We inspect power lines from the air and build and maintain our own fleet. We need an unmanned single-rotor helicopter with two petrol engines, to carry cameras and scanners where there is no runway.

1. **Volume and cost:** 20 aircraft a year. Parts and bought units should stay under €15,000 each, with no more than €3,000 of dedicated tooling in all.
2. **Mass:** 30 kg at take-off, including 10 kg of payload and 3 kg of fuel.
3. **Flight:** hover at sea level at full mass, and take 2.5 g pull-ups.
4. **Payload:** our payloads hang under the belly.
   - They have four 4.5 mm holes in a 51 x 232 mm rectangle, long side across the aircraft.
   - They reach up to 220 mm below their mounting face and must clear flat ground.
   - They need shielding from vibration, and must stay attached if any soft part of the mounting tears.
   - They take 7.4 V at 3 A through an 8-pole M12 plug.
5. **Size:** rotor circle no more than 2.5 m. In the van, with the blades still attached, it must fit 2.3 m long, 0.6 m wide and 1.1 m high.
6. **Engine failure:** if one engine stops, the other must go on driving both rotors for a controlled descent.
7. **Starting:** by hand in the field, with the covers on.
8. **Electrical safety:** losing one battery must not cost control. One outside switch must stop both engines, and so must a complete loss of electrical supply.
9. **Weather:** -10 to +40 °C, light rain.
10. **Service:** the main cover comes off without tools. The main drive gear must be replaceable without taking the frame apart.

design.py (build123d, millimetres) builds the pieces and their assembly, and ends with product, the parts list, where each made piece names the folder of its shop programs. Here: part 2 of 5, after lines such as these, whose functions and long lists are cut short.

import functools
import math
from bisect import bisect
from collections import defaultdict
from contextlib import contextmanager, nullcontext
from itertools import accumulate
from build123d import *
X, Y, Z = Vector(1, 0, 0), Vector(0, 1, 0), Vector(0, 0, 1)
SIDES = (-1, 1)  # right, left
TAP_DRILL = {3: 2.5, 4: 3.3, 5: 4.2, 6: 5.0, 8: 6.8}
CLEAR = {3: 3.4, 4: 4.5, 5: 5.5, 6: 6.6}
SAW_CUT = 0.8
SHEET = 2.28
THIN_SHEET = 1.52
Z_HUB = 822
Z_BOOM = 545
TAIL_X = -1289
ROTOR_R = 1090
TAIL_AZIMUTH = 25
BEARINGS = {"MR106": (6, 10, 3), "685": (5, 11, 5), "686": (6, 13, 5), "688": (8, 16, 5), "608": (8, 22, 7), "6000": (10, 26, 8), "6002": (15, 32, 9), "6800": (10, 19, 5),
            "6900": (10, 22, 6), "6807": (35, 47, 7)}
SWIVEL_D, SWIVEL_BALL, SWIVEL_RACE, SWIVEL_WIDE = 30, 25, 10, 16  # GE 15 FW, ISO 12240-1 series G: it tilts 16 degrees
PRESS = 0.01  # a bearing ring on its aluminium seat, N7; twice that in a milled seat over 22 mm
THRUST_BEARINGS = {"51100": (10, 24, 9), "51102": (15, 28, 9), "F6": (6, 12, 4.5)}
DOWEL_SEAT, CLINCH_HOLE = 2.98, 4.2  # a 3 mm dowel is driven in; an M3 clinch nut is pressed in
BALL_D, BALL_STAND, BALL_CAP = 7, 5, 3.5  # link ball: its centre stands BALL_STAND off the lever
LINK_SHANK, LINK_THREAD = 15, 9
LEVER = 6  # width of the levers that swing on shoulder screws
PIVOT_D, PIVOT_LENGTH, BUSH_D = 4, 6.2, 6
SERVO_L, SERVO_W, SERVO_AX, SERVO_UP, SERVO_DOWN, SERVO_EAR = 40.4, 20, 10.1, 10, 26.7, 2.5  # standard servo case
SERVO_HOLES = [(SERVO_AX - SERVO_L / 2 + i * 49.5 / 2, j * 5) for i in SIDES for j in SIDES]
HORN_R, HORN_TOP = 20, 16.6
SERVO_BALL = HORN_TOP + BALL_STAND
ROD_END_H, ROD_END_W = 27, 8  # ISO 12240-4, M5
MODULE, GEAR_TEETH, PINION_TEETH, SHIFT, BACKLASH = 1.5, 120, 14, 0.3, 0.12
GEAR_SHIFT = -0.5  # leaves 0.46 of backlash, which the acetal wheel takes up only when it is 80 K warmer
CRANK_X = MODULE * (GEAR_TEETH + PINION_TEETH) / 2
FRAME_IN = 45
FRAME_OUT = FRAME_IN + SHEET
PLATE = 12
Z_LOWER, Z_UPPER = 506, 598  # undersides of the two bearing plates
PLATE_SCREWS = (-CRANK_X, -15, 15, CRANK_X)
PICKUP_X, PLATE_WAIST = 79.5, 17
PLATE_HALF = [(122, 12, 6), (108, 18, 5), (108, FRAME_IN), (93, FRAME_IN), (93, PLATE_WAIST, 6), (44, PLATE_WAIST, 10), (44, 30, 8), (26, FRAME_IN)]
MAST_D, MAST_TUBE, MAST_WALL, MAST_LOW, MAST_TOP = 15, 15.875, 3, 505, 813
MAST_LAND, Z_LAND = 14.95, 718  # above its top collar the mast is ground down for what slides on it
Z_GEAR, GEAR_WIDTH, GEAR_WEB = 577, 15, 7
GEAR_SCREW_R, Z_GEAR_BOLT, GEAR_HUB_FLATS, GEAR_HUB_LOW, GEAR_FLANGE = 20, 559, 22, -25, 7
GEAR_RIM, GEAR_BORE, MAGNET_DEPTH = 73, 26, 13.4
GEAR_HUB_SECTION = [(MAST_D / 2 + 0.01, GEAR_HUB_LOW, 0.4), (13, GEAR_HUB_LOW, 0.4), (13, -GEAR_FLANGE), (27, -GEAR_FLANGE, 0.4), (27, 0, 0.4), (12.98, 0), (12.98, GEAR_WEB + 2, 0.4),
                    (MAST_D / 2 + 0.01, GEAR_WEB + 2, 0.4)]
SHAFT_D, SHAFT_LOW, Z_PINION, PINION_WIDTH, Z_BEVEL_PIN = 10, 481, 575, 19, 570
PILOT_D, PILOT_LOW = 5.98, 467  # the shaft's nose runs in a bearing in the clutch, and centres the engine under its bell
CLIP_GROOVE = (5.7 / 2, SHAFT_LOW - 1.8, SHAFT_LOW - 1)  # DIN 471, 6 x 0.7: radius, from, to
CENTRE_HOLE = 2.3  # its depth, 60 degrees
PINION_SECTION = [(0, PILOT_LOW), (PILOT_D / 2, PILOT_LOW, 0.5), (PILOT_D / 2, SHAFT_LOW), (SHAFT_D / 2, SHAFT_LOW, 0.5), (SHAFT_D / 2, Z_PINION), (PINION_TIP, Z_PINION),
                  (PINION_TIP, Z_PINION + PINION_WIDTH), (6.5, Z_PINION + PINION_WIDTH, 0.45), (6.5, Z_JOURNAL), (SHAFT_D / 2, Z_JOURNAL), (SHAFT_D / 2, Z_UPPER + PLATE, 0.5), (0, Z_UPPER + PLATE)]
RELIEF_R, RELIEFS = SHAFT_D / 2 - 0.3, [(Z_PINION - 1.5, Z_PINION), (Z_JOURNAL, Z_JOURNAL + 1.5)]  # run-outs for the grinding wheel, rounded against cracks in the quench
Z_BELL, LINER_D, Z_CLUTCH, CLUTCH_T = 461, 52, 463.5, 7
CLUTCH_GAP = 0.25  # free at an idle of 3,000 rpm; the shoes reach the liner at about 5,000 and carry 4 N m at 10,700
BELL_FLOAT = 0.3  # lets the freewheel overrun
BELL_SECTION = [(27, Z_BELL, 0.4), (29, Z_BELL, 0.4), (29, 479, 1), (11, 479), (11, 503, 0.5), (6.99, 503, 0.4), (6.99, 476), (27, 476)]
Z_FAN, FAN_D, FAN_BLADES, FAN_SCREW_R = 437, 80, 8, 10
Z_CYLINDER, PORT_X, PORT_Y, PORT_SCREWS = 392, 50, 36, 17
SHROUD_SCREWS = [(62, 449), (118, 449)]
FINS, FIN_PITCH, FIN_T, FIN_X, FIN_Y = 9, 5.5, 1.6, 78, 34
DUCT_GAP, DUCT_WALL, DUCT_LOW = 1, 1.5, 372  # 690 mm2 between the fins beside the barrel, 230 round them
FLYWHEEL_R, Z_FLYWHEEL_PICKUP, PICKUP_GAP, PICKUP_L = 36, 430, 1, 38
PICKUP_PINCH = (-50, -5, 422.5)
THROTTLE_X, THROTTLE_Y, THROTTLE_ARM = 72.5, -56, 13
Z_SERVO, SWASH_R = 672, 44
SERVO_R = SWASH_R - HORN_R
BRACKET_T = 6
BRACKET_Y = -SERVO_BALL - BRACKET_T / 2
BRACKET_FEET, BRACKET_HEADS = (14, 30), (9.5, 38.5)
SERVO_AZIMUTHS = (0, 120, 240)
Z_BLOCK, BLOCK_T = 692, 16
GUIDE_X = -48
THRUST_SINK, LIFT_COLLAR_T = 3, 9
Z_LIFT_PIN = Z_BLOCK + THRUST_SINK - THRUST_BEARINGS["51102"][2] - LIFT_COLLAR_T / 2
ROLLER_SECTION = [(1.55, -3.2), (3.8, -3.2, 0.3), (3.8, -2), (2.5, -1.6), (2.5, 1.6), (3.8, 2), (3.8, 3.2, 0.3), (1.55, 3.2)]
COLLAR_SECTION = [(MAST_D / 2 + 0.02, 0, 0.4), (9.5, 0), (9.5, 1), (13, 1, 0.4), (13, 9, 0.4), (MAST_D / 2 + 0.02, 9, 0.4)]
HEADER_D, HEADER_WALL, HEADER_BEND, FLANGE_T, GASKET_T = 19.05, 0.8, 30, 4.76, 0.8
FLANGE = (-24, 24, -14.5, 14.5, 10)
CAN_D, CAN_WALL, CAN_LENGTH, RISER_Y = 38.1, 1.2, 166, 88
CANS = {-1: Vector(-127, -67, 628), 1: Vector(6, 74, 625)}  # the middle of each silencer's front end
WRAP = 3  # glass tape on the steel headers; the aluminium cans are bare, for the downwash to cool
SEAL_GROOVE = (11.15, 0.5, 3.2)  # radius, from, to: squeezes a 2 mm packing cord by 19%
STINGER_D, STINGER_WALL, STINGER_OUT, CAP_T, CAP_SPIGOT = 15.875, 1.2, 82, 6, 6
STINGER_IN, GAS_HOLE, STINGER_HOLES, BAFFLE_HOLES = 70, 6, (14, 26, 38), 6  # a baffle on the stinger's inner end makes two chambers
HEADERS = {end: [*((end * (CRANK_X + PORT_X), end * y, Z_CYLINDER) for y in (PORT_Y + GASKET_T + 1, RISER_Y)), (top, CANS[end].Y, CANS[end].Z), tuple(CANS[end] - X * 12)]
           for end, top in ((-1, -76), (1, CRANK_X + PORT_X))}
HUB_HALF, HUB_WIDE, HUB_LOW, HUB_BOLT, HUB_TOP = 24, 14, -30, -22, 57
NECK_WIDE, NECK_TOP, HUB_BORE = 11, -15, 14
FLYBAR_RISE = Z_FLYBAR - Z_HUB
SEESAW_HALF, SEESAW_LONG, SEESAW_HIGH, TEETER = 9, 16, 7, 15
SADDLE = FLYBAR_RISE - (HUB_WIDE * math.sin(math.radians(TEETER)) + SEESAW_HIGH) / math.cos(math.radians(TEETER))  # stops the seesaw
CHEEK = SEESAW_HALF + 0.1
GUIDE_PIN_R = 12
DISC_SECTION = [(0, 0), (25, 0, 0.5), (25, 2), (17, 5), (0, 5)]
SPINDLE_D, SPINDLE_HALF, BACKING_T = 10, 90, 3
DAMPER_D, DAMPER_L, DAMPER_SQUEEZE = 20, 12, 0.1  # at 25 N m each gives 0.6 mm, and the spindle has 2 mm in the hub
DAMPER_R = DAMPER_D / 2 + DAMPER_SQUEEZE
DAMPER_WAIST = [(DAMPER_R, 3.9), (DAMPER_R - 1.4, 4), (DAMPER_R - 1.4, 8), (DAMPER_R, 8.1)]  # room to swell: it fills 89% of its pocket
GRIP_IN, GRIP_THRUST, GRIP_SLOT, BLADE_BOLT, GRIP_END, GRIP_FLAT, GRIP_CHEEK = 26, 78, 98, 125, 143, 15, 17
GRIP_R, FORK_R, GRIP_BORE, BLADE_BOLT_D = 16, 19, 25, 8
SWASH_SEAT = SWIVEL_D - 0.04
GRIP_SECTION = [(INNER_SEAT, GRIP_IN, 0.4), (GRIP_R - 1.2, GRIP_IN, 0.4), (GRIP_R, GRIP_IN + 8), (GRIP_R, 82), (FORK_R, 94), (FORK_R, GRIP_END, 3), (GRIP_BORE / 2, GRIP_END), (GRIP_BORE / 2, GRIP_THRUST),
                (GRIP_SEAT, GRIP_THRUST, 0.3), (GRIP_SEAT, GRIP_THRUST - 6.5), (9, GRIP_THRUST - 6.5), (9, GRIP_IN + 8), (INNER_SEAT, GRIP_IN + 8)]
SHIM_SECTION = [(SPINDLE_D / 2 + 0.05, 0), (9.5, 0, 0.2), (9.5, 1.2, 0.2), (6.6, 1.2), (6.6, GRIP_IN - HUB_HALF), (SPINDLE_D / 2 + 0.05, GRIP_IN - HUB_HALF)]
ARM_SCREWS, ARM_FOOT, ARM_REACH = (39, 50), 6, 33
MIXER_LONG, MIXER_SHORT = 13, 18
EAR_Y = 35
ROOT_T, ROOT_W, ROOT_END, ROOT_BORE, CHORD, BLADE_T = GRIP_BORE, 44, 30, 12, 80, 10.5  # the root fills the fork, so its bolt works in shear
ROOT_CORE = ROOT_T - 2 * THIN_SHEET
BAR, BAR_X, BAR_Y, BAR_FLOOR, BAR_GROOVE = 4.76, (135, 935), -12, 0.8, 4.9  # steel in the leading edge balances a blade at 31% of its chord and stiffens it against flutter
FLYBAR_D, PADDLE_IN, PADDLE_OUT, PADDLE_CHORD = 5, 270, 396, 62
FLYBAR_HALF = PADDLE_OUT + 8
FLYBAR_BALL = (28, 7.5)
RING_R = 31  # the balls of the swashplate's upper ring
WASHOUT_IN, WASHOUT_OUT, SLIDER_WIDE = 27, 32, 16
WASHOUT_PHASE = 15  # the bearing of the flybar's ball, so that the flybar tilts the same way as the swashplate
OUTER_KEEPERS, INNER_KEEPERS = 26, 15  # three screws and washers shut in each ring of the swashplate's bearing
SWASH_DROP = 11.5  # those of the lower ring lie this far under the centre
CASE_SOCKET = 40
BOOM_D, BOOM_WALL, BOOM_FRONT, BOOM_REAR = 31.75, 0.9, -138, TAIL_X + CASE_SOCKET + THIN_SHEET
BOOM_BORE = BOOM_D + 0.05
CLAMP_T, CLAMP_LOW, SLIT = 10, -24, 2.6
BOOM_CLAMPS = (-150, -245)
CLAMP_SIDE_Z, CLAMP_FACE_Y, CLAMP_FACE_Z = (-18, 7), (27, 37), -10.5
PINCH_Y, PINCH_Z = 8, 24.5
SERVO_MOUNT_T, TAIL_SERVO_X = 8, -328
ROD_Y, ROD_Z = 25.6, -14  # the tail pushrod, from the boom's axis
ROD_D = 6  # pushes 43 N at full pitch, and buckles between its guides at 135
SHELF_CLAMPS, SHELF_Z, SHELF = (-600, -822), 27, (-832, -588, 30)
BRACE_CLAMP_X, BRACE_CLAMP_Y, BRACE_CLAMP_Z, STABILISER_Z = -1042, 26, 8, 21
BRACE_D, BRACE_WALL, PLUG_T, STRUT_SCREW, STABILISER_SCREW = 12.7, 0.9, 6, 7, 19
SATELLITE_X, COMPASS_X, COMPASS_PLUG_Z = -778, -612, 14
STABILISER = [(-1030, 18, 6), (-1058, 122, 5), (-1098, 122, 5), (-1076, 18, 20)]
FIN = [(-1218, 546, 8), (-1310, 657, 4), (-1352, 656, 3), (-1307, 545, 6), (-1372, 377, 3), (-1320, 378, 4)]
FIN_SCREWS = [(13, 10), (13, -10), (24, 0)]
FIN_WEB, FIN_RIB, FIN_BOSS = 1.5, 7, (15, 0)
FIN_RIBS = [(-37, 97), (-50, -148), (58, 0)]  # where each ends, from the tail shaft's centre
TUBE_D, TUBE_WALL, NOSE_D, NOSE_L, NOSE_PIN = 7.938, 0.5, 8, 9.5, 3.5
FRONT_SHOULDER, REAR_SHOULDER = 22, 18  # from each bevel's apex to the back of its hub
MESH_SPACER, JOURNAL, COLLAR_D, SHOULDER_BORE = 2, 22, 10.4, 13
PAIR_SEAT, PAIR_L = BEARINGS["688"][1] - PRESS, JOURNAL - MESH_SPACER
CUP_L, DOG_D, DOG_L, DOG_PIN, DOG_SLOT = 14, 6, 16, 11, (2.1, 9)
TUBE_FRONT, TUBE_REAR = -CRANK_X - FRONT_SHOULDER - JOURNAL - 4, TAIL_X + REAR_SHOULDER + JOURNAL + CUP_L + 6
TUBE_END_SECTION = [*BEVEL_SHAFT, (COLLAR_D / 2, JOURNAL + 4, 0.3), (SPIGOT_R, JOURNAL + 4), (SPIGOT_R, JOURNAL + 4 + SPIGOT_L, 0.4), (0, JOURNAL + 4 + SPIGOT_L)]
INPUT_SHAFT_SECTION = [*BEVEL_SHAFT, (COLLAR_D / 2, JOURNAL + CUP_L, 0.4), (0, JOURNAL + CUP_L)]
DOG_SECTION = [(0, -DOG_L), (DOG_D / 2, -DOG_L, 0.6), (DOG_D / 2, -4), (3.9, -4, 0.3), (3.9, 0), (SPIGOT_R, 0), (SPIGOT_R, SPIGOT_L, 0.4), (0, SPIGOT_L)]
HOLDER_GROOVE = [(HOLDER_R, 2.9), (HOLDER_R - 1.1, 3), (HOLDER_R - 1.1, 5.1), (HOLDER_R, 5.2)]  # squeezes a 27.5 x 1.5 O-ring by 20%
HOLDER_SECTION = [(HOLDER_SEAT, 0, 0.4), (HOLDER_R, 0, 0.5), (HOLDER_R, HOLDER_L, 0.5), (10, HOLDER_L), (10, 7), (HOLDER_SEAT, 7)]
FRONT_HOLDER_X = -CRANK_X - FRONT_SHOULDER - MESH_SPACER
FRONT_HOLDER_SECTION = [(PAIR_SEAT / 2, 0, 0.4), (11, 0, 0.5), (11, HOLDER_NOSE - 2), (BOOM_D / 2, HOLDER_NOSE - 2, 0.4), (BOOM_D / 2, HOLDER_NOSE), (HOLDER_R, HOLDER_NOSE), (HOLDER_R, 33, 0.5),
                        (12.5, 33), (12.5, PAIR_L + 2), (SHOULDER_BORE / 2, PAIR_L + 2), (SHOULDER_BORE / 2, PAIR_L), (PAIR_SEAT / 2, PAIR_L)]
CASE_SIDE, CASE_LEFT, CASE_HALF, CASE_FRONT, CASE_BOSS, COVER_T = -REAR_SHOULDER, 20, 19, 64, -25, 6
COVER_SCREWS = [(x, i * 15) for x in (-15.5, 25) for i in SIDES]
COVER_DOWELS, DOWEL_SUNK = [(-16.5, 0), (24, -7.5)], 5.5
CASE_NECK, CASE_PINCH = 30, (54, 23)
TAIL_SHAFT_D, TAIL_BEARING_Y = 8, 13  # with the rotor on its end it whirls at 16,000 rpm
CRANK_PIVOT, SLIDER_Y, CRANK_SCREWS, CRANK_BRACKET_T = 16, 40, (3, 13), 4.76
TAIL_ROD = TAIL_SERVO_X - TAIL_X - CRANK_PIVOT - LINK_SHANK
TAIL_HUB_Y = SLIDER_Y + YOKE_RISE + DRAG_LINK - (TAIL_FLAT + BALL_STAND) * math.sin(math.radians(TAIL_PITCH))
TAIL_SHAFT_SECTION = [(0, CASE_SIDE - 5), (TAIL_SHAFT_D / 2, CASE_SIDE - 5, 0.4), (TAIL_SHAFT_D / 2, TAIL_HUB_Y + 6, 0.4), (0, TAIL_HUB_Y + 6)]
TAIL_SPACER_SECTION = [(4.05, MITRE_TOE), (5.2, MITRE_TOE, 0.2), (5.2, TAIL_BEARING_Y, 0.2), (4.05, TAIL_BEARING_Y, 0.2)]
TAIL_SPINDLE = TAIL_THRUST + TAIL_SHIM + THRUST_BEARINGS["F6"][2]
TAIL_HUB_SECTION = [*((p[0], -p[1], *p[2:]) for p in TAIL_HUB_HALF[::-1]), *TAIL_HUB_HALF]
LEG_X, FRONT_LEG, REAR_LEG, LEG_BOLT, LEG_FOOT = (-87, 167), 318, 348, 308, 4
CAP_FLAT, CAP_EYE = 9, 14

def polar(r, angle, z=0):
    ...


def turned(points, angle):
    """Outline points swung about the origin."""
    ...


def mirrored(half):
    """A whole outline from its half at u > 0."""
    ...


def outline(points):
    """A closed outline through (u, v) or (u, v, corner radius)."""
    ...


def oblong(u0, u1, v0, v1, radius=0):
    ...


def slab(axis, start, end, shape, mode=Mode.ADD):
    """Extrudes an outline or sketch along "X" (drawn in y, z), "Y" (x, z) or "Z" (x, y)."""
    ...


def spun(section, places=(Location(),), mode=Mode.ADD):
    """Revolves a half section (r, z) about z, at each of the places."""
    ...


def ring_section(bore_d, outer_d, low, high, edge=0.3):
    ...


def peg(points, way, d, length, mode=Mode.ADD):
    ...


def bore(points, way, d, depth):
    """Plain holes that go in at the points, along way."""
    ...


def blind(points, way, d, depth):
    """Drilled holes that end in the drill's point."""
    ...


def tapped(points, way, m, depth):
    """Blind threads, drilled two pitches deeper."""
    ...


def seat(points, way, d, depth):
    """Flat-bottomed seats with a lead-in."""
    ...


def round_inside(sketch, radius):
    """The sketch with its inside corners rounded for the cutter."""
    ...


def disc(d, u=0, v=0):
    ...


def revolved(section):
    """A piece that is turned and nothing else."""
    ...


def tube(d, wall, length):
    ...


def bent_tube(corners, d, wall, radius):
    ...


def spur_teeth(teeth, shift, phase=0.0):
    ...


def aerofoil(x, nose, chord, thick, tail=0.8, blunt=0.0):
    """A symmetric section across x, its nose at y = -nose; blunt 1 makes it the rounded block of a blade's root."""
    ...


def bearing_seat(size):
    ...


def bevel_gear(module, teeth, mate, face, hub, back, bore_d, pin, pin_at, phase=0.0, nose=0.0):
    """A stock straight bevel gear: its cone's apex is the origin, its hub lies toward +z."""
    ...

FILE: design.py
def make_crankshaft():
    with BuildPart() as crank:
        spun([(0, 362.1), (SHAFT_D / 2, 362.1), (SHAFT_D / 2, 422.1), (9, 422.1), (9, 424), (FLYWHEEL_R, 424), (FLYWHEEL_R, Z_FAN), (SHAFT_D / 2, Z_FAN), (SHAFT_D / 2, PILOT_LOW - 0.5, 0.3), (0, PILOT_LOW - 0.5)])
        bore([(i * FAN_SCREW_R, 0, Z_FAN) for i in SIDES], -Z, 4, 10)
    return crank.part


def make_throttle():
    """The carburettor's spindle and lever; the spindle is the x axis."""
    with BuildPart() as lever:
        peg([(THROTTLE_X, 0, 0)], -X, 4, THROTTLE_X - 44.1)
        slab("X", THROTTLE_X - 4, THROTTLE_X, oblong(-THROTTLE_ARM - 3.5, 4, -3.5, 3.5, 3))
        bore([(THROTTLE_X, -THROTTLE_ARM, 0)], -X, 3, 4)
    return lever.part


def make_fan():
    with BuildPart() as fan:
        peg([(0, 0, 0)], Z, FAN_D, 2.5)
        peg([(0, 0, 0)], Z, 29, Z_CLUTCH - Z_FAN)
        for k in range(FAN_BLADES):
            slab("Z", 0, 18, turned(oblong(23, FAN_D / 2 - 0.5, -1.1, 1.1), 360 * k / FAN_BLADES))
        bore([(0, 0, 0)], Z, SHAFT_D + 0.02, 30)
        bore([(i * FAN_SCREW_R, 0, 0) for i in SIDES], Z, CLEAR[4], 30)
    return fan.part


def make_clutch():
    """Two shoes on spring-tempered leaf roots, drawn at rest; they fly out against the liner."""
    with BuildPart() as clutch:
        peg([(0, 0, 0)], Z, LINER_D - 2 * CLUTCH_GAP, CLUTCH_T)
        for turn in (0, 180):  # slits wide enough for an end mill instead of wire-cut ones
            with BuildSketch():
                with Locations(Rot(0, 0, turn)):
                    SlotArc(Edge.make_three_point_arc(polar(17, 0), polar(17.5, 80), polar(22, 150)), 2.6)
                    SlotCenterPoint(tuple(polar(23, 0))[:2], tuple(polar(29, 0))[:2], 2.6)
            extrude(amount=CLUTCH_T, mode=Mode.SUBTRACT)
        bore([(0, 0, 0)], Z, SHAFT_D + 0.02, CLUTCH_T)
        bore([(0, i * FAN_SCREW_R, 0) for i in SIDES], Z, CLEAR[4], CLUTCH_T)
    return clutch.part


def make_clutch_bell():
    return revolved(BELL_SECTION)


def liner_section():
    return ring_section(LINER_D, 53.9, Z_BELL + 0.5, 475, 0.2)


def make_clutch_liner():
    return revolved(liner_section())


def make_freewheel():
    return revolved(ring_section(SHAFT_D, 14, 0, 22))


def shaft_washer_section():
    return [(CLEAR[5] / 2, 0), *ring_section(CLEAR[5], 13.4, 0, 1.5, 0.2)[1:]]


def make_shaft_washer():
    return revolved(shaft_washer_section())


def bell_spacer_section():
    return ring_section(SHAFT_D + 0.1, 13.4, 0, 3 - BELL_FLOAT, 0.2)


def make_bell_spacer():
    return revolved(bell_spacer_section())


def make_pinion_shaft():
    with BuildPart() as shaft:
        spun([(min(p[0], 7), *p[1:]) for p in PINION_SECTION])
        slab("Z", Z_PINION, Z_PINION + PINION_WIDTH, spur_teeth(PINION_TEETH, SHIFT, 0.5))
        for low, high in RELIEFS:
            revolve(Plane.XZ * outline([(RELIEF_R, low, 0.5), (6, low), (6, high), (RELIEF_R, high, 0.5)]), Axis.Z, mode=Mode.SUBTRACT)
        spun(ring_section(2 * CLIP_GROOVE[0], SHAFT_D, *CLIP_GROOVE[1:], 0), mode=Mode.SUBTRACT)
        spun([(0, PILOT_LOW), (CENTRE_HOLE * math.tan(math.radians(30)), PILOT_LOW), (0, PILOT_LOW + CENTRE_HOLE)], mode=Mode.SUBTRACT)
        tapped([(0, 0, Z_UPPER + PLATE)], -Z, 5, 10)
        bore([(0, -SHAFT_D, Z_BEVEL_PIN)], Y, 3, 2 * SHAFT_D)
    return shaft.part


def main_gear(rim):
    with BuildPart() as gear:
        slab("Z", 0, GEAR_WIDTH, rim)
        bore([(0, 0, GEAR_WIDTH)], -Z, 2 * GEAR_RIM, GEAR_WIDTH - GEAR_WEB)
        bore([(0, 0, 0)], Z, GEAR_BORE, GEAR_WEB)
        bore([polar(50, 60 * k + 30) for k in range(6)], Z, 32, GEAR_WEB)
        bore([polar(GEAR_SCREW_R, 60 * k) for k in range(6)], Z, CLEAR[4], GEAR_WEB)
        blind([(i * PICKUP_X, 0, 0) for i in SIDES], Z, TAP_DRILL[5], MAGNET_DEPTH)  # a set screw shuts each magnet in
        bore([(i * PICKUP_X, 0, 0) for i in SIDES], Z, 5, MAGNET_DEPTH - 2)
    return gear.part


def make_main_gear():
    return main_gear(spur_teeth(GEAR_TEETH, GEAR_SHIFT))


def make_gear_hub():
    """Its neck is slit, so the bolt that drives the mast also pinches it."""
    with BuildPart() as hub:
        spun(GEAR_HUB_SECTION)
        for side in SIDES:
            slab("Z", GEAR_HUB_LOW, -GEAR_FLANGE, oblong(-15, 15, side * GEAR_HUB_FLATS / 2, side * 15), Mode.SUBTRACT)
        slab("Z", GEAR_HUB_LOW, -GEAR_FLANGE - 1, oblong(-15, 15, -SAW_CUT / 2, SAW_CUT / 2), Mode.SUBTRACT)
        bore([polar(GEAR_SCREW_R, 60 * k) for k in range(6)], -Z, 4, GEAR_FLANGE)
        bore([(0, -15, Z_GEAR_BOLT - Z_GEAR)], Y, 5.1, 30)
    return hub.part


def make_mast():
    with BuildPart() as mast:
        spun(ring_section(MAST_TUBE - 2 * MAST_WALL, MAST_D, MAST_LOW, MAST_TOP, 0))
        spun(ring_section(MAST_LAND, MAST_TUBE, Z_LAND, MAST_TOP, 0), mode=Mode.SUBTRACT)
        bore([(0, -MAST_D, z) for z in (Z_GEAR_BOLT, Z_HUB + HUB_BOLT)], Y, 5.1, 2 * MAST_D)
        bore([(0, -MAST_D, Z_LIFT_PIN)], Y, 3, 2 * MAST_D)
    return mast.part


def lift_collar_section():
    return ring_section(MAST_D + 0.04, 26, 0, LIFT_COLLAR_T, 0.4)


def make_lift_collar():
    """The helicopter hangs on it, through the thrust bearing: 740 N in a 2.5 g pull-up, on a pin that shears at 6,300."""
    with BuildPart() as collar:
        spun(lift_collar_section())
        bore([(0, -MAST_D, LIFT_COLLAR_T / 2)], Y, 3, 2 * MAST_D)
    return collar.part


def make_collar():
    """Takes up the mast's end play, and carries the rotor at rest."""
    with BuildPart() as collar:
        spun(COLLAR_SECTION)
        for turn in (0, 90):
            bore([(0, 0, 5)], polar(1, turn), 4, 14)
    return collar.part


def bracket_screws(radii):
    return [Vector(r, BRACKET_Y).rotate(Axis.Z, turn) for turn in SERVO_AZIMUTHS for r in radii]


def make_bearing_plate():
    """Carries the mast and both pinion shafts; the lower plate is the upper one turned over."""
    with BuildPart() as plate:
        slab("Z", 0, PLATE, mirrored(PLATE_HALF) + turned(mirrored(PLATE_HALF), 180))
        for side, reach in zip(SIDES, (82, 71)):
            slab("Z", 0, PLATE, oblong(side * 44, side * reach, -10, 10, 6), Mode.SUBTRACT)
            tapped([(x, side * FRAME_IN, PLATE / 2) for x in PLATE_SCREWS], Y * -side, 4, 10)
        seat([(0, 0, PLATE)], -Z, *bearing_seat("6002"))
        seat([(i * CRANK_X, 0, PLATE) for i in SIDES], -Z, *bearing_seat("6000"))
        bore([(0, 0, 0)], Z, 27, PLATE)
        bore([(i * CRANK_X, 0, 0) for i in SIDES], Z, 21, PLATE)
        bore([(PICKUP_X, 0, 0)], Z, 6.1, PLATE)
        bore([(PICKUP_X, PLATE_WAIST, PLATE / 2)], -Y, 4, PLATE_WAIST)
        bore([(-25, 21, 0), (30, 10, 0)], Z, 19, PLATE)
        bore(bracket_screws(BRACKET_FEET), Z, CLEAR[3], PLATE)
    return plate.part


def servo_window(margin=0.3):
    return oblong(SERVO_AX - SERVO_L - margin, SERVO_AX + margin, -SERVO_W / 2 - margin, SERVO_W / 2 + margin, 2.5)


def make_servo_bracket():
    """Drawn in the servo's own axes: x is up and y outward in the helicopter."""
    foot, head = Z_UPPER + PLATE - Z_SERVO, Z_BLOCK - Z_SERVO
    with BuildPart() as bracket:
        slab("Z", -BRACKET_T, 0, [(foot, -15), (foot + 22, -19, 20), (head, -19), (head, 19), (foot + 22, 19, 20), (foot, 11)])
        slab("Z", -BRACKET_T, 0, servo_window(), Mode.SUBTRACT)
        bore([(x, y, 0) for x, y in SERVO_HOLES], -Z, 3, BRACKET_T)
        tapped([(foot, r - SERVO_R, -BRACKET_T / 2) for r in BRACKET_FEET], X, 3, 9)
        tapped([(head, r - SERVO_R, -BRACKET_T / 2) for r in BRACKET_HEADS], -X, 3, 10)
    return bracket.part


def make_top_block():
    with BuildPart() as block:
        lobes = [p for turn in SERVO_AZIMUTHS for p in turned([(3, -30, 4), (43, -30, 4), (43, -19, 4), (24, -10, 8)], turn)]
        slab("Z", 0, BLOCK_T, round_inside(outline(lobes).fuse(outline(oblong(GUIDE_X, -15, -9, 9))).clean(), 4))
        seat([(0, 0, BLOCK_T)], -Z, *bearing_seat("6002"))
        seat([(0, 0, 0)], Z, THRUST_BEARINGS["51102"][1] + 1, THRUST_SINK)
        bore([(0, 0, 0)], Z, 21.5, BLOCK_T)
        bore(bracket_screws(BRACKET_HEADS), Z, CLEAR[3], BLOCK_T)
        tapped([(GUIDE_X, i * 4.5, BLOCK_T / 2) for i in SIDES], X, 3, 7)
    return block.part


def make_swash_guide():
    with BuildPart() as guide:
        slab("Z", 0, SHEET, mirrored([(9, 0, 2), (9, 16, 6), (7, 26, 6), (7, 72, 2), (2.65, 72, 1.5), (2.65, 23, 2.5)]))
        bore([(i * 4.5, BLOCK_T / 2, 0) for i in SIDES], Z, CLEAR[3], SHEET)
    return guide.part


def make_guide_roller():
    return revolved(ROLLER_SECTION)


def make_fan_shroud():
    """Takes the air in round the clutch, and leads it down a duct that closes round the fins to below the barrel's axis."""
    near, far, wide = FIN_X - DUCT_GAP, FIN_X + (FINS - 1) * FIN_PITCH + FIN_T + DUCT_GAP, FIN_Y + DUCT_GAP
    x, y, z = PICKUP_PINCH
    with BuildPart() as shroud:
        slab("Z", 436, 459, [(-FRAME_IN, -FRAME_IN, 44), (128, -FRAME_IN, 6), (128, FRAME_IN, 6), (-FRAME_IN, FRAME_IN, 44)])
        slab("Z", DUCT_LOW, 436, oblong(near - DUCT_WALL, far + DUCT_WALL, -wide - DUCT_WALL, wide + DUCT_WALL, 2))
        slab("X", x - 7, x + 7, oblong(y, -y, z - 4, 441, 2))  # a split clamp for the flywheel's pickup
        slab("Z", 437.5, 457, [(-43, -43, 42), (126, -43, 4), (126, 43, 4), (-43, 43, 42)], Mode.SUBTRACT)
        slab("Z", DUCT_LOW, 438, oblong(near, far, -wide, wide, 0.5), Mode.SUBTRACT)
        for wall, r in ((near - DUCT_WALL, 24), (far, 9)):  # it slides down over barrel and plug
            slab("X", wall, wall + DUCT_WALL, oblong(-r, r, DUCT_LOW, Z_CYLINDER), Mode.SUBTRACT)
            bore([(wall, 0, Z_CYLINDER)], X, 2 * r, DUCT_WALL)
        bore([(0, 0, 436)], Z, FAN_D + 2, 2)
        bore([(0, 0, 459)], -Z, 72, 2)
        bore([(x - 7, 0, Z_FLYWHEEL_PICKUP)], X, 6.1, 14)
        slab("X", x - 7, x + 7, oblong(-0.5, 0.5, z - 4, Z_FLYWHEEL_PICKUP), Mode.SUBTRACT)
        bore([(x, y, z)], Y, CLEAR[3], -2 * y)
        for side in SIDES:
            peg([(x, side * 44, z) for x, z in SHROUD_SCREWS], Y * -side, 8, 9)
            bore([(x, side * FRAME_IN, z) for x, z in SHROUD_SCREWS], Y * -side, 2.3, 10)
    return shroud.part


def make_drive_bevel():
    return bevel_gear(1.5, 16, 24, 7, 18, Z_PINION - Z_BOOM, SHAFT_D, 3, Z_BEVEL_PIN - Z_BOOM)


def make_tube_bevel():
    """Acetal, so that it runs dry on the steel pinion: 8 MPa at the teeth's roots in the hover, 20 at full pedal."""
    return bevel_gear(1.5, 24, 16, 7, 20, FRONT_SHOULDER, NOSE_D, 3, FRONT_SHOULDER - NOSE_PIN, 0.5)


def make_hall_pickup():
    with BuildPart() as pickup:
        spun([(0, 0), (3, 0, 0.4), (3, PICKUP_L - 4), (2, PICKUP_L - 4), (2, PICKUP_L), (0, PICKUP_L)])
    return pickup.part


def make_magnet():
    return revolved(ring_section(0, 4, 0, 3, 0.1))


# ================================================================ exhausts
def make_rear_header():
    return bent_tube(HEADERS[-1], HEADER_D, HEADER_WALL, HEADER_BEND)


def make_front_header():
    return bent_tube(HEADERS[1], HEADER_D, HEADER_WALL, HEADER_BEND)


def make_header_wrap(end):
    """The front one begins at the frame, beside a tank; the rear one above its elbow, clear of the flange's screws."""
    port, elbow, top, _ = map(Vector, HEADERS[end])
    start = [Vector(port.X, FRAME_OUT + 3, port.Z), elbow] if end > 0 else [elbow + (top - elbow).normalized() * (HEADER_BEND + 2)]
    return bent_tube([tuple(p) for p in (*start, top, CANS[end] + X * (CAP_T + 2))], HEADER_D + 2 * WRAP, WRAP, HEADER_BEND)


def flange(thick, bore_d):
    with BuildPart() as plate:
        slab("Z", 0, thick, oblong(*FLANGE))
        bore([(0, 0, 0)], Z, bore_d, thick)
        bore([(i * PORT_SCREWS, 0, 0) for i in SIDES], Z, CLEAR[5], thick)
    return plate.part


def make_exhaust_flange():
    return flange(FLANGE_T, HEADER_D + 0.25)


def make_exhaust_gasket():
    return flange(GASKET_T, 17)


def make_silencer():
    return tube(CAN_D, CAN_WALL, CAN_LENGTH)


def cap_section(pipe):
    inside = CAN_D / 2 - CAN_WALL - 0.1
    return [(pipe / 2 + 0.075, CAP_T, 0.4), (pipe / 2 + 0.075, -CAP_SPIGOT), (inside, -CAP_SPIGOT, 0.5), (inside, 0), (CAN_D / 2, 0), (CAN_D / 2, CAP_T, 2.5)]


def make_inlet_cap():
    """The header slides in its packing as it warms."""
    radius, low, high = SEAL_GROOVE
    with BuildPart() as cap:
        spun(cap_section(HEADER_D))
        bore([(0, 0, low)], Z, 2 * radius, high - low)
    return cap.part


def make_packing_ring():
    radius, low, high = SEAL_GROOVE
    return revolved(ring_section(HEADER_D, 2 * radius, low + 0.1, high - 0.1, 0.2))


def make_outlet_cap():
    return revolved(cap_section(STINGER_D))


def make_stinger():
    """The baffle shuts its inner end; the gas comes in by the cross holes."""
    with BuildPart() as pipe:
        add(tube(STINGER_D, STINGER_WALL, STINGER_IN + STINGER_OUT))
        for k, z in enumerate(STINGER_HOLES):
            bore([polar(STINGER_D, 90 * k, z)], polar(-1, 90 * k), GAS_HOLE, 2 * STINGER_D)
    return pipe.part


def make_baffle():
    with BuildPart() as baffle:
        peg([(0, 0, 0)], Z, CAN_D - 2 * CAN_WALL - 0.3, THIN_SHEET)
        bore([polar(12.8, 360 * k / BAFFLE_HOLES) for k in range(BAFFLE_HOLES)], Z, GAS_HOLE, THIN_SHEET)
    return baffle.part


def silencer_bracket(end):
    """Drawn about the boom's axis, reaching out and up to the silencer."""
    out, rise = end * CANS[end].Y, CANS[end].Z - Z_BOOM
    with BuildPart() as bracket:
        arm = outline([(20, CLAMP_FACE_Z - 6.5, 3), (43, CLAMP_FACE_Z - 6.5, 3), (43, 24, 8), (out + 8, rise - 16), (out - 16, rise + 8), (20, 30, 15)])
        slab("Z", 0, SHEET, round_inside(arm.fuse(disc(CAN_D + 7, out, rise)).clean(), 6))
        bore([(out, rise, 0)], Z, CAN_D + 0.3, SHEET)
        bore([(y, CLAMP_FACE_Z, 0) for y in CLAMP_FACE_Y], Z, CLEAR[4], SHEET)
    return bracket.part


def make_right_silencer_bracket():
    return silencer_bracket(-1)


def make_left_silencer_bracket():
    return silencer_bracket(1)


# ================================================================ rotor head
def make_rotor_hub():
    """Its neck is slit, so the bolt that carries the rotor also pinches the mast."""
    outer = CHEEK + LEVER
    with BuildPart() as hub:
        slab("Y", -HUB_WIDE, HUB_WIDE, mirrored([(16, HUB_LOW, 1), (16, -17, 4), (HUB_HALF, -14, 2), (HUB_HALF, 14, 2), (outer, 19, 5), (outer, SADDLE)]))
        for side in SIDES:
            slab("Y", -7, 7, oblong(side * CHEEK, side * outer, SADDLE - 1, HUB_TOP))
            slab("Z", HUB_LOW, NECK_TOP, oblong(-HUB_HALF, HUB_HALF, side * NECK_WIDE, side * HUB_WIDE), Mode.SUBTRACT)
            seat([(side * HUB_HALF, 0, 0)], X * -side, DAMPER_D, DAMPER_L)
            bore([(side * outer, 0, FLYBAR_RISE)], X * -side, BUSH_D, LEVER)
        bore([(-HUB_HALF, 0, 0)], X, HUB_BORE, 2 * HUB_HALF)
        seat([(0, 0, HUB_LOW)], Z, MAST_LAND + 0.02, MAST_TOP - Z_HUB - HUB_LOW)
        slab("Z", HUB_LOW, NECK_TOP, oblong(-HUB_HALF, HUB_HALF, -SAW_CUT / 2, SAW_CUT / 2), Mode.SUBTRACT)
        bore([(0, -HUB_WIDE, HUB_BOLT)], Y, 5.1, 2 * HUB_WIDE)
        blind([polar(i * GUIDE_PIN_R, WASHOUT_PHASE, HUB_LOW) for i in SIDES], Z, DOWEL_SEAT, 8)
        tapped([(i * (CHEEK + LEVER / 2), 0, HUB_TOP) for i in SIDES], -Z, 3, 7.5)
    return hub.part


def make_head_disc():
    with BuildPart() as button:
        spun(DISC_SECTION)
        bore([(i * (CHEEK + LEVER / 2), 0, 0) for i in SIDES], Z, CLEAR[3], 5)
    return button.part


def spindle_section():
    return ring_section(0, SPINDLE_D, -SPINDLE_HALF, SPINDLE_HALF, 0.4)


def make_spindle():
    with BuildPart() as spindle:
        spun(spindle_section())
        for side in SIDES:
            tapped([(0, 0, side * SPINDLE_HALF)], Z * -side, 6, 15)
    return spindle.part


def damper_section():
    return ring_section(SPINDLE_D - 2 * DAMPER_SQUEEZE, 2 * DAMPER_R, 0, DAMPER_L, 1)


def make_damper():
    """Polyurethane of 95 Shore A, drawn free."""
    section = damper_section()
    return revolved([*section[:2], *DAMPER_WAIST, *section[2:]])


def make_damper_shim():
    return revolved(SHIM_SECTION)


def backing_washer_section():
    return ring_section(SPINDLE_D + 1, 24.8, 0, BACKING_T, 0.2)


def make_backing_washer():
    """Carries the thrust bearing's whole face on the grip's narrow shoulder."""
    return revolved(backing_washer_section())


def spindle_washer_section():
    return ring_section(6.2, 18, 0, 2.5)


def make_spindle_washer():
    return revolved(spindle_washer_section())


def fork(low, high, slot, cheek, radius):
    """Cuts a grip's slot and the flats for its bolt; the grip lies along z and the bolt along x."""
    slab("Y", -30, 30, [(-slot / 2, high + 1), (-slot / 2, low, radius), (slot / 2, low, radius), (slot / 2, high + 1)], Mode.SUBTRACT)
    for side in SIDES:
        slab("Y", -30, 30, [(side * cheek, high + 1), (side * cheek, low, radius), (side * 30, low), (side * 30, high + 1)], Mode.SUBTRACT)


def make_blade_grip():
    """Along z from the mast's axis; its leading side is +y."""
    with BuildPart() as grip:
        spun(GRIP_SECTION)
        fork(GRIP_SLOT, GRIP_END, ROOT_T + 0.1, GRIP_CHEEK, 4.2)
        slab("X", -10, 10, oblong(GRIP_FLAT, 20, GRIP_IN, 58), Mode.SUBTRACT)
        bore([(0, GRIP_FLAT, z) for z in ARM_SCREWS], -Y, 4, 8)
        bore([(-20, 0, BLADE_BOLT)], X, BLADE_BOLT_D + 0.1, 40)
    return grip.part


def make_pitch_arm():
    foot = -GRIP_FLAT - ARM_FOOT
    with BuildPart() as arm:
        slab("Z", -5, 5, [(56, -GRIP_FLAT), (29, -GRIP_FLAT), (21, -18.5, 6), (-5, -21, 3), (-5, -ARM_REACH), (5, -ARM_REACH), (9, -29, 4), (24, -27, 6), (31, foot, 4), (56, foot, 1.5)])
        bore([(x, -GRIP_FLAT, 0) for x in ARM_SCREWS], -Y, CLEAR[4], ARM_FOOT)
        tapped([(0, -ARM_REACH, 0)], Y, 3, 6)
    return arm.part


def make_mixing_lever():
    with BuildPart() as lever:
        slab("Z", 0, LEVER, [(-MIXER_LONG - 3.8, -3.4, 3), (0, -5.2, 12), (MIXER_SHORT + 3.8, -3.4, 3), (MIXER_SHORT + 3.8, 3.4, 3), (0, 5.2, 12), (-MIXER_LONG - 3.8, 3.4, 3)])
        bore([(0, 0, 0)], Z, BUSH_D, LEVER)
        bore([(-MIXER_LONG, 0, 0), (MIXER_SHORT, 0, 0)], Z, 3, LEVER)
    return lever.part


def make_seesaw():
    half = [(-SEESAW_HALF, -SEESAW_LONG, 1), (8, -SEESAW_LONG, 2.5), (13.5, -25, 5), (13.5, -EAR_Y, 1), (22.5, -EAR_Y, 1), (22.5, -19, 6), (SEESAW_HALF, -10.5, 2.5)]
    with BuildPart() as seesaw:
        slab("Z", -SEESAW_HIGH, SEESAW_HIGH, half + turned(half, 180))
        bore([(0, -SEESAW_LONG, 0)], Y, 7.5, 2 * SEESAW_LONG)
        for side in SIDES:
            seat([(0, side * SEESAW_LONG, 0)], Y * -side, *bearing_seat("685"))
            bore([(side * SEESAW_HALF, 0, 0)], X * -side, 3, 7)
            tapped([(-side * MIXER_SHORT, side * EAR_Y, 0)], Y * -side, 3, 5)
    return seesaw.part


def make_flybar():
    return revolved(ring_section(0, FLYBAR_D, -FLYBAR_HALF, FLYBAR_HALF, 0))


def make_flybar_arm():
    """The flybar is its z axis; the nose bears on the bearing's inner ring, and the finger brings the ball in toward the teeter axis."""
    face, reach = FLYBAR_BALL[0] - BALL_STAND, FLYBAR_BALL[1] - SEESAW_LONG
    with BuildPart() as arm:
        slab("Z", 0.6, 0.6 + LEVER, [(-6, -7, 5.5), (8, -7, 10), (face - 6, -3.2, 6), (face, -3.2, 0.5), (face, 3.2, 0.5), (face - 6, 3.2, 6), (8, 7, 10), (-6, 7, 5.5)])
        slab("Z", reach - 3.2, 0.6, oblong(face - 4.5, face, -3.2, 3.2, 0.5))
        peg([(0, 0, 0)], Z, 6.8, 0.6)
        bore([(0, 0, 0)], Z, FLYBAR_D + 0.02, 8)
        bore([(face, 0, reach)], -X, 3, 4.5)
        bore([(0, 0, 0.6 + LEVER / 2)], Y, 3, 8)
    return arm.part


def make_paddle():
    with BuildPart() as paddle:
        add(Solid.make_loft([aerofoil(x, 16, chord, 11, 1.0) for x, chord in ((PADDLE_IN, PADDLE_CHORD), (PADDLE_OUT, PADDLE_CHORD - 6))], ruled=True))
        bore([(PADDLE_IN, 0, 0)], X, FLYBAR_D + 0.2, PADDLE_OUT - PADDLE_IN)
    return paddle.part


def blade_sections():
    nose = ROOT_W / 2
    return [*(aerofoil(x, nose, ROOT_W, ROOT_CORE, blunt=1) for x in (-nose, ROOT_END)), *(aerofoil(x, nose, CHORD, BLADE_T) for x in (110, ROTOR_R - BLADE_BOLT))]


def make_main_blade():
    """Along x from its bolt; the leading edge is at -y."""
    nose = ROOT_W / 2
    with BuildPart() as blade:
        add(Solid.make_loft(blade_sections(), ruled=True))
        for side in SIDES:
            slab("Z", -ROOT_T, ROOT_T, [(-nose - 5, side * 7), (-nose, side * 7), (-7, side * (nose + 1)), (-nose - 5, side * (nose + 1))], Mode.SUBTRACT)
        bore([(0, 0, -ROOT_T / 2)], Z, ROOT_BORE, ROOT_T)
        slab("Z", -BLADE_T, BAR_FLOOR, oblong(BAR_X[0] - 3, BAR_X[1] + 3, BAR_Y - BAR_GROOVE / 2, BAR_Y + BAR_GROOVE / 2, 2.4), Mode.SUBTRACT)
    return blade.part


def make_balance_bar():
    """Bonded into the blade's underside, and faired over with the same epoxy."""
    with BuildPart() as bar:
        slab("X", *BAR_X, oblong(-BAR / 2, BAR / 2, -BAR / 2, BAR / 2))
    return bar.part


def make_root_plate():
    """A pair takes the blade's 4.4 kN from the wood, at 1.3 MPa in the glue, to the bush."""
    nose = ROOT_W / 2
    with BuildPart() as plate:
        slab("Z", 0, THIN_SHEET, [(-nose, -7, 2), (-12, -17.5, 2), (ROOT_END, -17.5, 4), (ROOT_END, nose, 4), (-8, nose, 2), (-nose, 7, 2)])
        bore([(0, 0, 0)], Z, ROOT_BORE, THIN_SHEET)
    return plate.part


def root_bush_section():
    return ring_section(BLADE_BOLT_D + 0.1, ROOT_BORE - 0.1, -ROOT_T / 2, ROOT_T / 2)


def make_root_bush():
    return revolved(root_bush_section())


def make_washout_slider():
    with BuildPart() as slider:
        slab("Z", -7, 7, mirrored([(5, -SLIDER_WIDE, 1), (16.5, -6, 4), (16.5, 6, 4), (5, SLIDER_WIDE, 1)]))
        seat([(0, 0, 7)], -Z, 17, 14)
        bore([(i * GUIDE_PIN_R, 0, -7) for i in SIDES], Z, 3.1, 14)
        for side in SIDES:
            bore([(0, side * SLIDER_WIDE, 0)], Y * -side, 3, 9)
    return slider.part


def make_slider_bush():
    return revolved(ring_section(MAST_D, 17, -7, 7, 0.2))


def make_washout_arm():
    inner, outer = SLIDER_WIDE + 0.1, SLIDER_WIDE + 0.1 + LEVER
    with BuildPart() as arm:
        slab("Z", -4.5, 4.5, [(WASHOUT_OUT + 4, inner, 1), (WASHOUT_OUT + 4, outer, 1), (-WASHOUT_IN - 4, outer, 8), (-WASHOUT_IN - 4, PIVOT_LENGTH / 2), (4 - WASHOUT_IN, PIVOT_LENGTH / 2), (4 - WASHOUT_IN, inner, 4)])
        bore([(0, inner, 0)], Y, BUSH_D, LEVER)
        bore([(WASHOUT_OUT, inner, 0)], Y, 3, LEVER)
        tapped([(-WASHOUT_IN, PIVOT_LENGTH / 2, 0)], Y, 3, 6)
    return arm.part


def star(d, lugs, wide):
    """A ring's outline with square-ended lugs, (angle, reach) each."""
    return round_inside(disc(d).fuse(*(outline(turned(oblong(0, reach, -wide / 2, wide / 2), angle)) for angle, reach in lugs)).clean(), 3.3)

def make_swash_upper_ring():
    reach, quarters = RING_R - BALL_STAND, (WASHOUT_PHASE, 90, 180 + WASHOUT_PHASE, 270)
    with BuildPart() as ring:
        slab("Z", -4.5, SWIVEL_RACE / 2, star(39, [(a, reach) for a in quarters], 8))
        peg([(0, 0, 0)], -Z, 38.4, SWASH_DROP - 3.5)
        peg([(0, 0, 0)], -Z, BEARINGS["6807"][0] + PRESS, SWASH_DROP + 3.5)
        seat([(0, 0, SWIVEL_RACE / 2)], -Z, SWASH_SEAT, SWIVEL_RACE)
        bore([(0, 0, 0)], -Z, 24, 20)
        for a in quarters:
            tapped([polar(reach, a)], polar(-1, a), 3, 5)
        tapped([polar(INNER_KEEPERS, a, -SWASH_DROP - 3.5) for a in SERVO_AZIMUTHS], Z, 3, 6.5)
    return ring.part


def make_swash_lower_ring():
    reach = SWASH_R - BALL_STAND
    with BuildPart() as ring:
        slab("Z", -4.5, 3.5, star(56, [*((a, reach) for a in SERVO_AZIMUTHS), (180, 36)], 9))
        seat([(0, 0, 3.5)], -Z, *bearing_seat("6807"))
        bore([(0, 0, 0)], -Z, 43, 5)
        for a in SERVO_AZIMUTHS:
            tapped([polar(reach, a)], polar(-1, a), 3, 5)
        bore([polar(OUTER_KEEPERS, a, 3.5) for a in SERVO_AZIMUTHS], -Z, 3, 8)
        blind([(-36, 0, 0)], X, DOWEL_SEAT, 9)
    return ring.part


def make_swash_ball():
    with BuildPart() as ball:
        Sphere(SWIVEL_BALL / 2)
        Box(SWIVEL_D, SWIVEL_D, SWIVEL_WIDE, mode=Mode.INTERSECT)
        bore([(0, 0, -SWIVEL_WIDE / 2)], Z, MAST_D, SWIVEL_WIDE)
    return ball.part


def make_swash_race():
    with BuildPart() as race:
        spun(ring_section(0, SWIVEL_D, -SWIVEL_RACE / 2, SWIVEL_RACE / 2))
        Sphere(SWIVEL_BALL / 2 + 0.03, mode=Mode.SUBTRACT)
    return race.part


# ================================================================ boom and tail
def make_boom():
    with BuildPart() as boom:
        spun(ring_section(BOOM_D - 2 * BOOM_WALL, BOOM_D, 0, BOOM_FRONT - BOOM_REAR, 0))
        bore([(0, 0, BOOM_FRONT - BOOM_CLAMPS[0])], -X, 3.1, BOOM_D)
    return boom.part


def pinch_clamp(shape, angle, thick=CLAMP_T, rim=41):
    """A slit ring round the boom (the z axis), with `shape` on it and the ears for an M3 pinch screw at that angle from y."""
    ears = outline(turned([(-PINCH_Y, 0), (PINCH_Y, 0), (PINCH_Y, PINCH_Z + 4.5, 2), (-PINCH_Y, PINCH_Z + 4.5, 2)], angle))
    slab("Z", -thick / 2, thick / 2, round_inside(disc(rim).fuse(ears, outline(shape)).clean(), 2.5))
    bore([(0, 0, -thick / 2)], Z, BOOM_BORE, thick)
    slab("Z", -thick / 2, thick / 2, turned(oblong(-SLIT / 2, SLIT / 2, 0, 40), angle), Mode.SUBTRACT)
    gap = Vector(0, PINCH_Z).rotate(Axis.Z, angle)
    bore([gap], polar(-1, angle), CLEAR[3], PINCH_Y)
    bore([gap], polar(1, angle), 3, PINCH_Y)


def make_boom_clamp():
    with BuildPart() as clamp:
        pinch_clamp(oblong(-FRAME_IN, FRAME_IN, CLAMP_LOW, 13, 1), 0)
        for side in SIDES:
            tapped([(side * FRAME_IN, z, 0) for z in CLAMP_SIDE_Z], X * -side, 4, 10)
            bore([(side * y, CLAMP_FACE_Z, -CLAMP_T / 2) for y in CLAMP_FACE_Y], Z, 4, CLAMP_T)
        bore([(0, 0, 0)], -Y, 3, -CLAMP_LOW)  # for the screw that pins the boom
    return clamp.part


def make_servo_mount():
    face = ROD_Y - SERVO_BALL
    with BuildPart() as mount:
        pinch_clamp([(face - 10, 0), (face - 10, ROD_Z - HORN_R - 9.5, 2), (face, ROD_Z - HORN_R - 9.5, 1), (face, 0)], -70, SERVO_MOUNT_T, 37)
        bore([(face, ROD_Z - HORN_R + i * 5, 0) for i in SIDES], -X, 3, 10)
    return mount.part


def brace_line(side):
    """The centres of a brace's two balls: on the rear leg's cap and on the boom."""
    front = leg_place(LEG_X[0], side) * Pos(0, CAP_FLAT + ROD_END_W / 2, REAR_LEG + CAP_EYE)
    return front.position, Vector(BRACE_CLAMP_X, side * (BRACE_CLAMP_Y + ROD_END_W / 2), Z_BOOM + BRACE_CLAMP_Z)


def strut_plane():
    """The left strut's lean, its inner face's distance from the boom's axis, and how far down it meets the brace."""
    front, rear = brace_line(1)
    lean = math.degrees(math.atan2(front.Y - rear.Y, rear.Z - front.Z))
    at = front + (rear - front) * ((SHELF_CLAMPS[0] - front.X) / (rear.X - front.X))
    at = Vector(at.Y, at.Z - Z_BOOM)
    return lean, at.dot(polar(1, lean)) - BRACE_D / 2 - SHEET, at.dot(polar(1, lean - 90))


def make_shelf_clamp():
    lean, off, _ = strut_plane()
    top = (off - SHELF_Z * math.sin(math.radians(lean))) / math.cos(math.radians(lean))
    low = polar(off, lean) + polar(4, lean - 90)
    with BuildPart() as clamp:
        pinch_clamp(mirrored([(6, -22), (low.X, -12, 6), (low.X, low.Y, 3), (top, SHELF_Z)]), 180)
        bore([(0, SHELF_Z, 0)], -Y, 4, 13)
        for side in SIDES:
            at = polar(off, lean) + polar(STRUT_SCREW, lean + 90)
            bore([(side * at.X, at.Y, 0)], Vector(-side * math.cos(math.radians(lean)), -math.sin(math.radians(lean))), 3, 11)
    return clamp.part


def make_strut():
    drop = strut_plane()[2]
    with BuildPart() as strut:
        slab("Z", 0, SHEET, oblong(-8, 8, -drop - 8, 13, 4))
        bore([(0, STRUT_SCREW, 0), (0, -drop, 0)], Z, CLEAR[3], SHEET)
    return strut.part


def make_brace_clamp():
    with BuildPart() as clamp:
        pinch_clamp(oblong(-BRACE_CLAMP_Y, BRACE_CLAMP_Y, 1, STABILISER_Z, 1), 180)
        for side in SIDES:
            bore([(side * BRACE_CLAMP_Y, BRACE_CLAMP_Z, 0)], X * -side, 5, 16)
            tapped([(side * STABILISER_SCREW, STABILISER_Z, 0)], -Y, 3, 5.5)
    return clamp.part


def brace_length():
    front, rear = brace_line(1)
    return (rear - front).length - 2 * (ROD_END_H + PLUG_T)


def make_brace():
    front, rear = brace_line(1)
    at = (rear - front).length * (SHELF_CLAMPS[0] - front.X) / (rear.X - front.X) - ROD_END_H - PLUG_T
    with BuildPart() as brace:
        spun(ring_section(BRACE_D - 2 * BRACE_WALL, BRACE_D, 0, brace_length(), 0))
        bore([(-BRACE_D, 0, at)], X, CLEAR[3], 2 * BRACE_D)
    return brace.part


def plug_section():
    inside = BRACE_D / 2 - BRACE_WALL - 0.05
    return [(0, -PLUG_T), (BRACE_D / 2, -PLUG_T, 0.8), (BRACE_D / 2, 0), (inside, 0), (inside, 18, 0.5), (0, 18)]


def make_brace_plug():
    with BuildPart() as plug:
        spun(plug_section())
        tapped([(0, 0, -PLUG_T)], Z, 5, 12)
    return plug.part


def make_brace_tie():
    return tube(BRACE_D + 2, 1, 4)


def make_stabiliser():
    with BuildPart() as plate:
        slab("Z", 0, SHEET, [*STABILISER, *((x, -y, r) for x, y, r in STABILISER[::-1])])
        bore([(BRACE_CLAMP_X, i * STABILISER_SCREW, 0) for i in SIDES], Z, CLEAR[3], SHEET)
    return plate.part


def make_fin():
    """Ribs stand on its right face, along both arms and toward the nose."""
    boss, ribs = Vector(*FIN_BOSS), []
    for end in FIN_RIBS:
        run = Vector(*end) - boss
        ribs.append(Pos(boss) * outline(turned(oblong(0, run.length, -FIN_RIB / 2, FIN_RIB / 2, 3), math.degrees(math.atan2(run.Y, run.X)))))
    with BuildPart() as fin:
        slab("Z", 0, FIN_WEB, [(x - TAIL_X, z - Z_BOOM, r) for x, z, r in FIN])
        slab("Z", FIN_WEB, SHEET, round_inside(disc(32, *FIN_BOSS).fuse(*ribs).clean(), 5))
        bore([(x, z, 0) for x, z in FIN_SCREWS], Z, CLEAR[3], SHEET)
    return fin.part


def make_shelf():
    with BuildPart() as shelf:
        slab("Z", 0, SHEET, oblong(SHELF[0], SHELF[1], -SHELF[2], SHELF[2], 8))
        bore([(x, 0, 0) for x in SHELF_CLAMPS], Z, CLEAR[4], SHEET)
        bore([(SATELLITE_X, 0, 0)], Z, 36, SHEET)
        slab("Z", 0, SHEET, oblong(SATELLITE_X + 42, COMPASS_X - 14, -14, 14, 10), Mode.SUBTRACT)
    return shelf.part


def make_satellite_antenna():
    return revolved([(0, 0), (35, 0, 1), (35, 6), (28, 13), (12, 17), (2.5, 18), (1.5, 27), (0, 27)])


def make_compass_box():
    with BuildPart() as unit:
        slab("Y", -27, 27, [(-92, 0), (0, 0), (0, 22, 2), (-85, 22, 3)])
        bore([(0, 0, COMPASS_PLUG_Z)], -X, 10, 8)
    return unit.part


def make_compass_plug():
    return revolved([(0, -8), (5, -8, 0.4), (5, 0), (8, 0, 0.5), (8, 24, 1), (5, 26), (3, 38), (0, 38)])


def make_rod_guide():
    with BuildPart() as guide:
        slab("Z", -4, 4, round_inside(disc(BOOM_D + 4).fuse(disc(ROD_D + 6, ROD_Y, ROD_Z), outline(turned(oblong(0, 28, -3, 3), math.degrees(math.atan2(ROD_Z, ROD_Y))))).clean(), 1))
        bore([(0, 0, -4)], Z, BOOM_D + 0.25, 8)
        bore([(ROD_Y, ROD_Z, -4)], Z, ROD_D + 1.5, 8)
    return guide.part


def make_tail_pushrod():
    stud = LINK_SHANK / 2 + 1
    return revolved([(0, -TAIL_ROD), (1.5, -TAIL_ROD), (1.5, stud - TAIL_ROD), (ROD_D / 2, stud - TAIL_ROD, 1), (ROD_D / 2, -stud, 1), (1.5, -stud), (1.5, 0), (0, 0)])


def make_torque_tube():
    return tube(TUBE_D, TUBE_WALL, TUBE_FRONT - TUBE_REAR)


def make_tube_end():
    with BuildPart() as end:
        spun(TUBE_END_SECTION)
        bore([(0, -NOSE_D, -NOSE_PIN)], Y, 3, 2 * NOSE_D)
    return end.part


def make_tube_dog():
    with BuildPart() as dog:
        spun(DOG_SECTION)
        bore([(0, -DOG_D, -DOG_PIN)], Y, 2, 2 * DOG_D)
    return dog.part


def make_input_shaft():
    """Carries the driving mitre gear; the dog's pin slides in the slot across its cup."""
    mouth, (wide, deep) = JOURNAL + CUP_L, DOG_SLOT
    with BuildPart() as shaft:
        spun(INPUT_SHAFT_SECTION)
        bore([(0, -NOSE_D, -NOSE_PIN)], Y, 2, 2 * NOSE_D)
        blind([(0, 0, mouth)], -Z, DOG_D + 0.1, CUP_L - 2)
        slab("Y", -COLLAR_D, COLLAR_D, [(-wide / 2, mouth), (-wide / 2, mouth - deep, 1.02), (wide / 2, mouth - deep, 1.02), (wide / 2, mouth)], Mode.SUBTRACT)
    return shaft.part


def mesh_spacer_section():
    return ring_section(NOSE_D + 0.1, COLLAR_D, 0, MESH_SPACER, 0.1)


def make_mesh_spacer():
    return revolved(mesh_spacer_section())


def bearing_sleeve_section():
    return ring_section(SHOULDER_BORE, PAIR_SEAT - 0.09, 0, PAIR_L - 2 * BEARINGS["688"][2], 0.2)


def make_bearing_sleeve():
    return revolved(bearing_sleeve_section())


def make_bearing_retainer():
    """The boom's end holds it against the input shaft's bearings."""
    return tube(BOOM_D - 0.25, (BOOM_D - 0.25 - SHOULDER_BORE) / 2, THIN_SHEET)


def make_bearing_holder():
    return revolved([*HOLDER_SECTION[:2], *HOLDER_GROOVE, *HOLDER_SECTION[2:]])


def make_front_holder():
    """Bonded into the boom; its nose brings the bearings up to the bevel."""
    with BuildPart() as holder:
        spun(FRONT_HOLDER_SECTION)
        bore([(0, 0, FRONT_HOLDER_X - BOOM_CLAMPS[0])], -X, 3.1, BOOM_D)
    return holder.part


def make_mitre_gear():
    return bevel_gear(1, 22, 22, 4.5, 16, REAR_SHOULDER, NOSE_D, 2, REAR_SHOULDER - NOSE_PIN, nose=0.6)


def make_tail_case():
    with BuildPart() as case:
        slab("Y", CASE_SIDE, CASE_LEFT, [(-20, -CASE_HALF, 4), (10, -CASE_HALF, 4), (10, CASE_BOSS, 1), (22, CASE_BOSS, 1), (22, -CASE_HALF, 4), (CASE_FRONT, -CASE_HALF), (CASE_FRONT, CASE_HALF), (-20, CASE_HALF, 4)])
        slab("X", CASE_NECK, CASE_FRONT, outline(oblong(-25, 25, -25, 0)).cut(outline([(CASE_SIDE, 5), (CASE_SIDE, -CASE_HALF, 17), (CASE_LEFT, -CASE_HALF, 17), (CASE_LEFT, 5)])), Mode.SUBTRACT)
        slab("Y", -PINCH_Y, PINCH_Y, [(32, CASE_HALF), (32, CASE_HALF - 1), (CASE_FRONT, CASE_HALF - 1), (CASE_FRONT, 27, 2), (48, 27, 4), (38, CASE_HALF, 5)])
        slab("Y", CASE_SIDE, TAIL_BEARING_Y, oblong(-13, REAR_SHOULDER + 0.5, -13, 13, 5), Mode.SUBTRACT)
        seat([(0, TAIL_BEARING_Y, 0)], Y, *bearing_seat("688"))
        bore([(0, 0, 0)], Y, SHOULDER_BORE, CASE_LEFT)
        seat([(CASE_FRONT, 0, 0)], -X, BOOM_BORE, CASE_FRONT - CASE_SOCKET)
        seat([(CASE_SOCKET, 0, 0)], -X, PAIR_SEAT, PAIR_L)
        bore([(REAR_SHOULDER, 0, 0)], X, SHOULDER_BORE, PAIR_L)
        blind([(x, CASE_SIDE, z) for x, z in COVER_DOWELS], Y, DOWEL_SEAT, DOWEL_SUNK)
        slab("Z", 12, 28, [(CASE_FRONT, -SLIT / 2), (CASE_FRONT, SLIT / 2), (CASE_SOCKET + 2, SLIT / 2, 1.25), (CASE_SOCKET + 2, -SLIT / 2, 1.25)], Mode.SUBTRACT)
        bore([(CASE_PINCH[0], 0, CASE_PINCH[1])], Y, CLEAR[3], PINCH_Y)
        bore([(CASE_PINCH[0], 0, CASE_PINCH[1])], -Y, 3, PINCH_Y)
        tapped([(x, CASE_SIDE, z) for x, z in COVER_SCREWS], Y, 3, 6)
        tapped([(CRANK_PIVOT, y, CASE_BOSS) for y in CRANK_SCREWS], Z, 3, 6)
    return case.part


def make_tail_cover():
    """Its inner face lies on z = 0."""
    with BuildPart() as cover:
        slab("Z", 0, COVER_T, oblong(-20, 30, -CASE_HALF, CASE_HALF, 4))
        seat([(0, 0, 0)], Z, *bearing_seat("688"))
        bore([(0, 0, 0)], Z, SHOULDER_BORE, COVER_T)
        bore([(x, z, 0) for x, z in COVER_DOWELS], Z, 3.02, COVER_T)
        bore([(x, z, 0) for x, z in COVER_SCREWS], Z, CLEAR[3], COVER_T)
        bore([(x, z, COVER_T) for x, z in COVER_SCREWS], -Z, 6, 3.2)
        bore([(x, z, 0) for x, z in FIN_SCREWS], Z, 3, COVER_T)
    return cover.part


def make_tail_shaft():
    with BuildPart() as shaft:
        spun(TAIL_SHAFT_SECTION)
        bore([(0, -TAIL_SHAFT_D, NOSE_PIN - REAR_SHOULDER)], Y, 2, 2 * TAIL_SHAFT_D)
        bore([polar(TAIL_SHAFT_D, tail_hub_pin(), TAIL_HUB_Y)], polar(-1, tail_hub_pin()), 2, 2 * TAIL_SHAFT_D)
    return shaft.part


def make_tail_spacer():
    """Between the mitre gear and the left bearing: it takes the tail rotor's thrust."""
    return revolved(TAIL_SPACER_SECTION)


def tail_hub_pin():
    return TAIL_AZIMUTH + 90


def make_tail_hub():
    """The blades' axis is z, the shaft's is x."""
    with BuildPart() as hub:
        spun(TAIL_HUB_SECTION)
        bore([(-8, 0, 0)], X, TAIL_SHAFT_D + 0.02, 16)
        bore([(0, -8, 0)], Y, 2, 16)
        for side in SIDES:
            tapped([(0, 0, side * TAIL_SPINDLE)], Z * -side, 3, 8.5)
    return hub.part
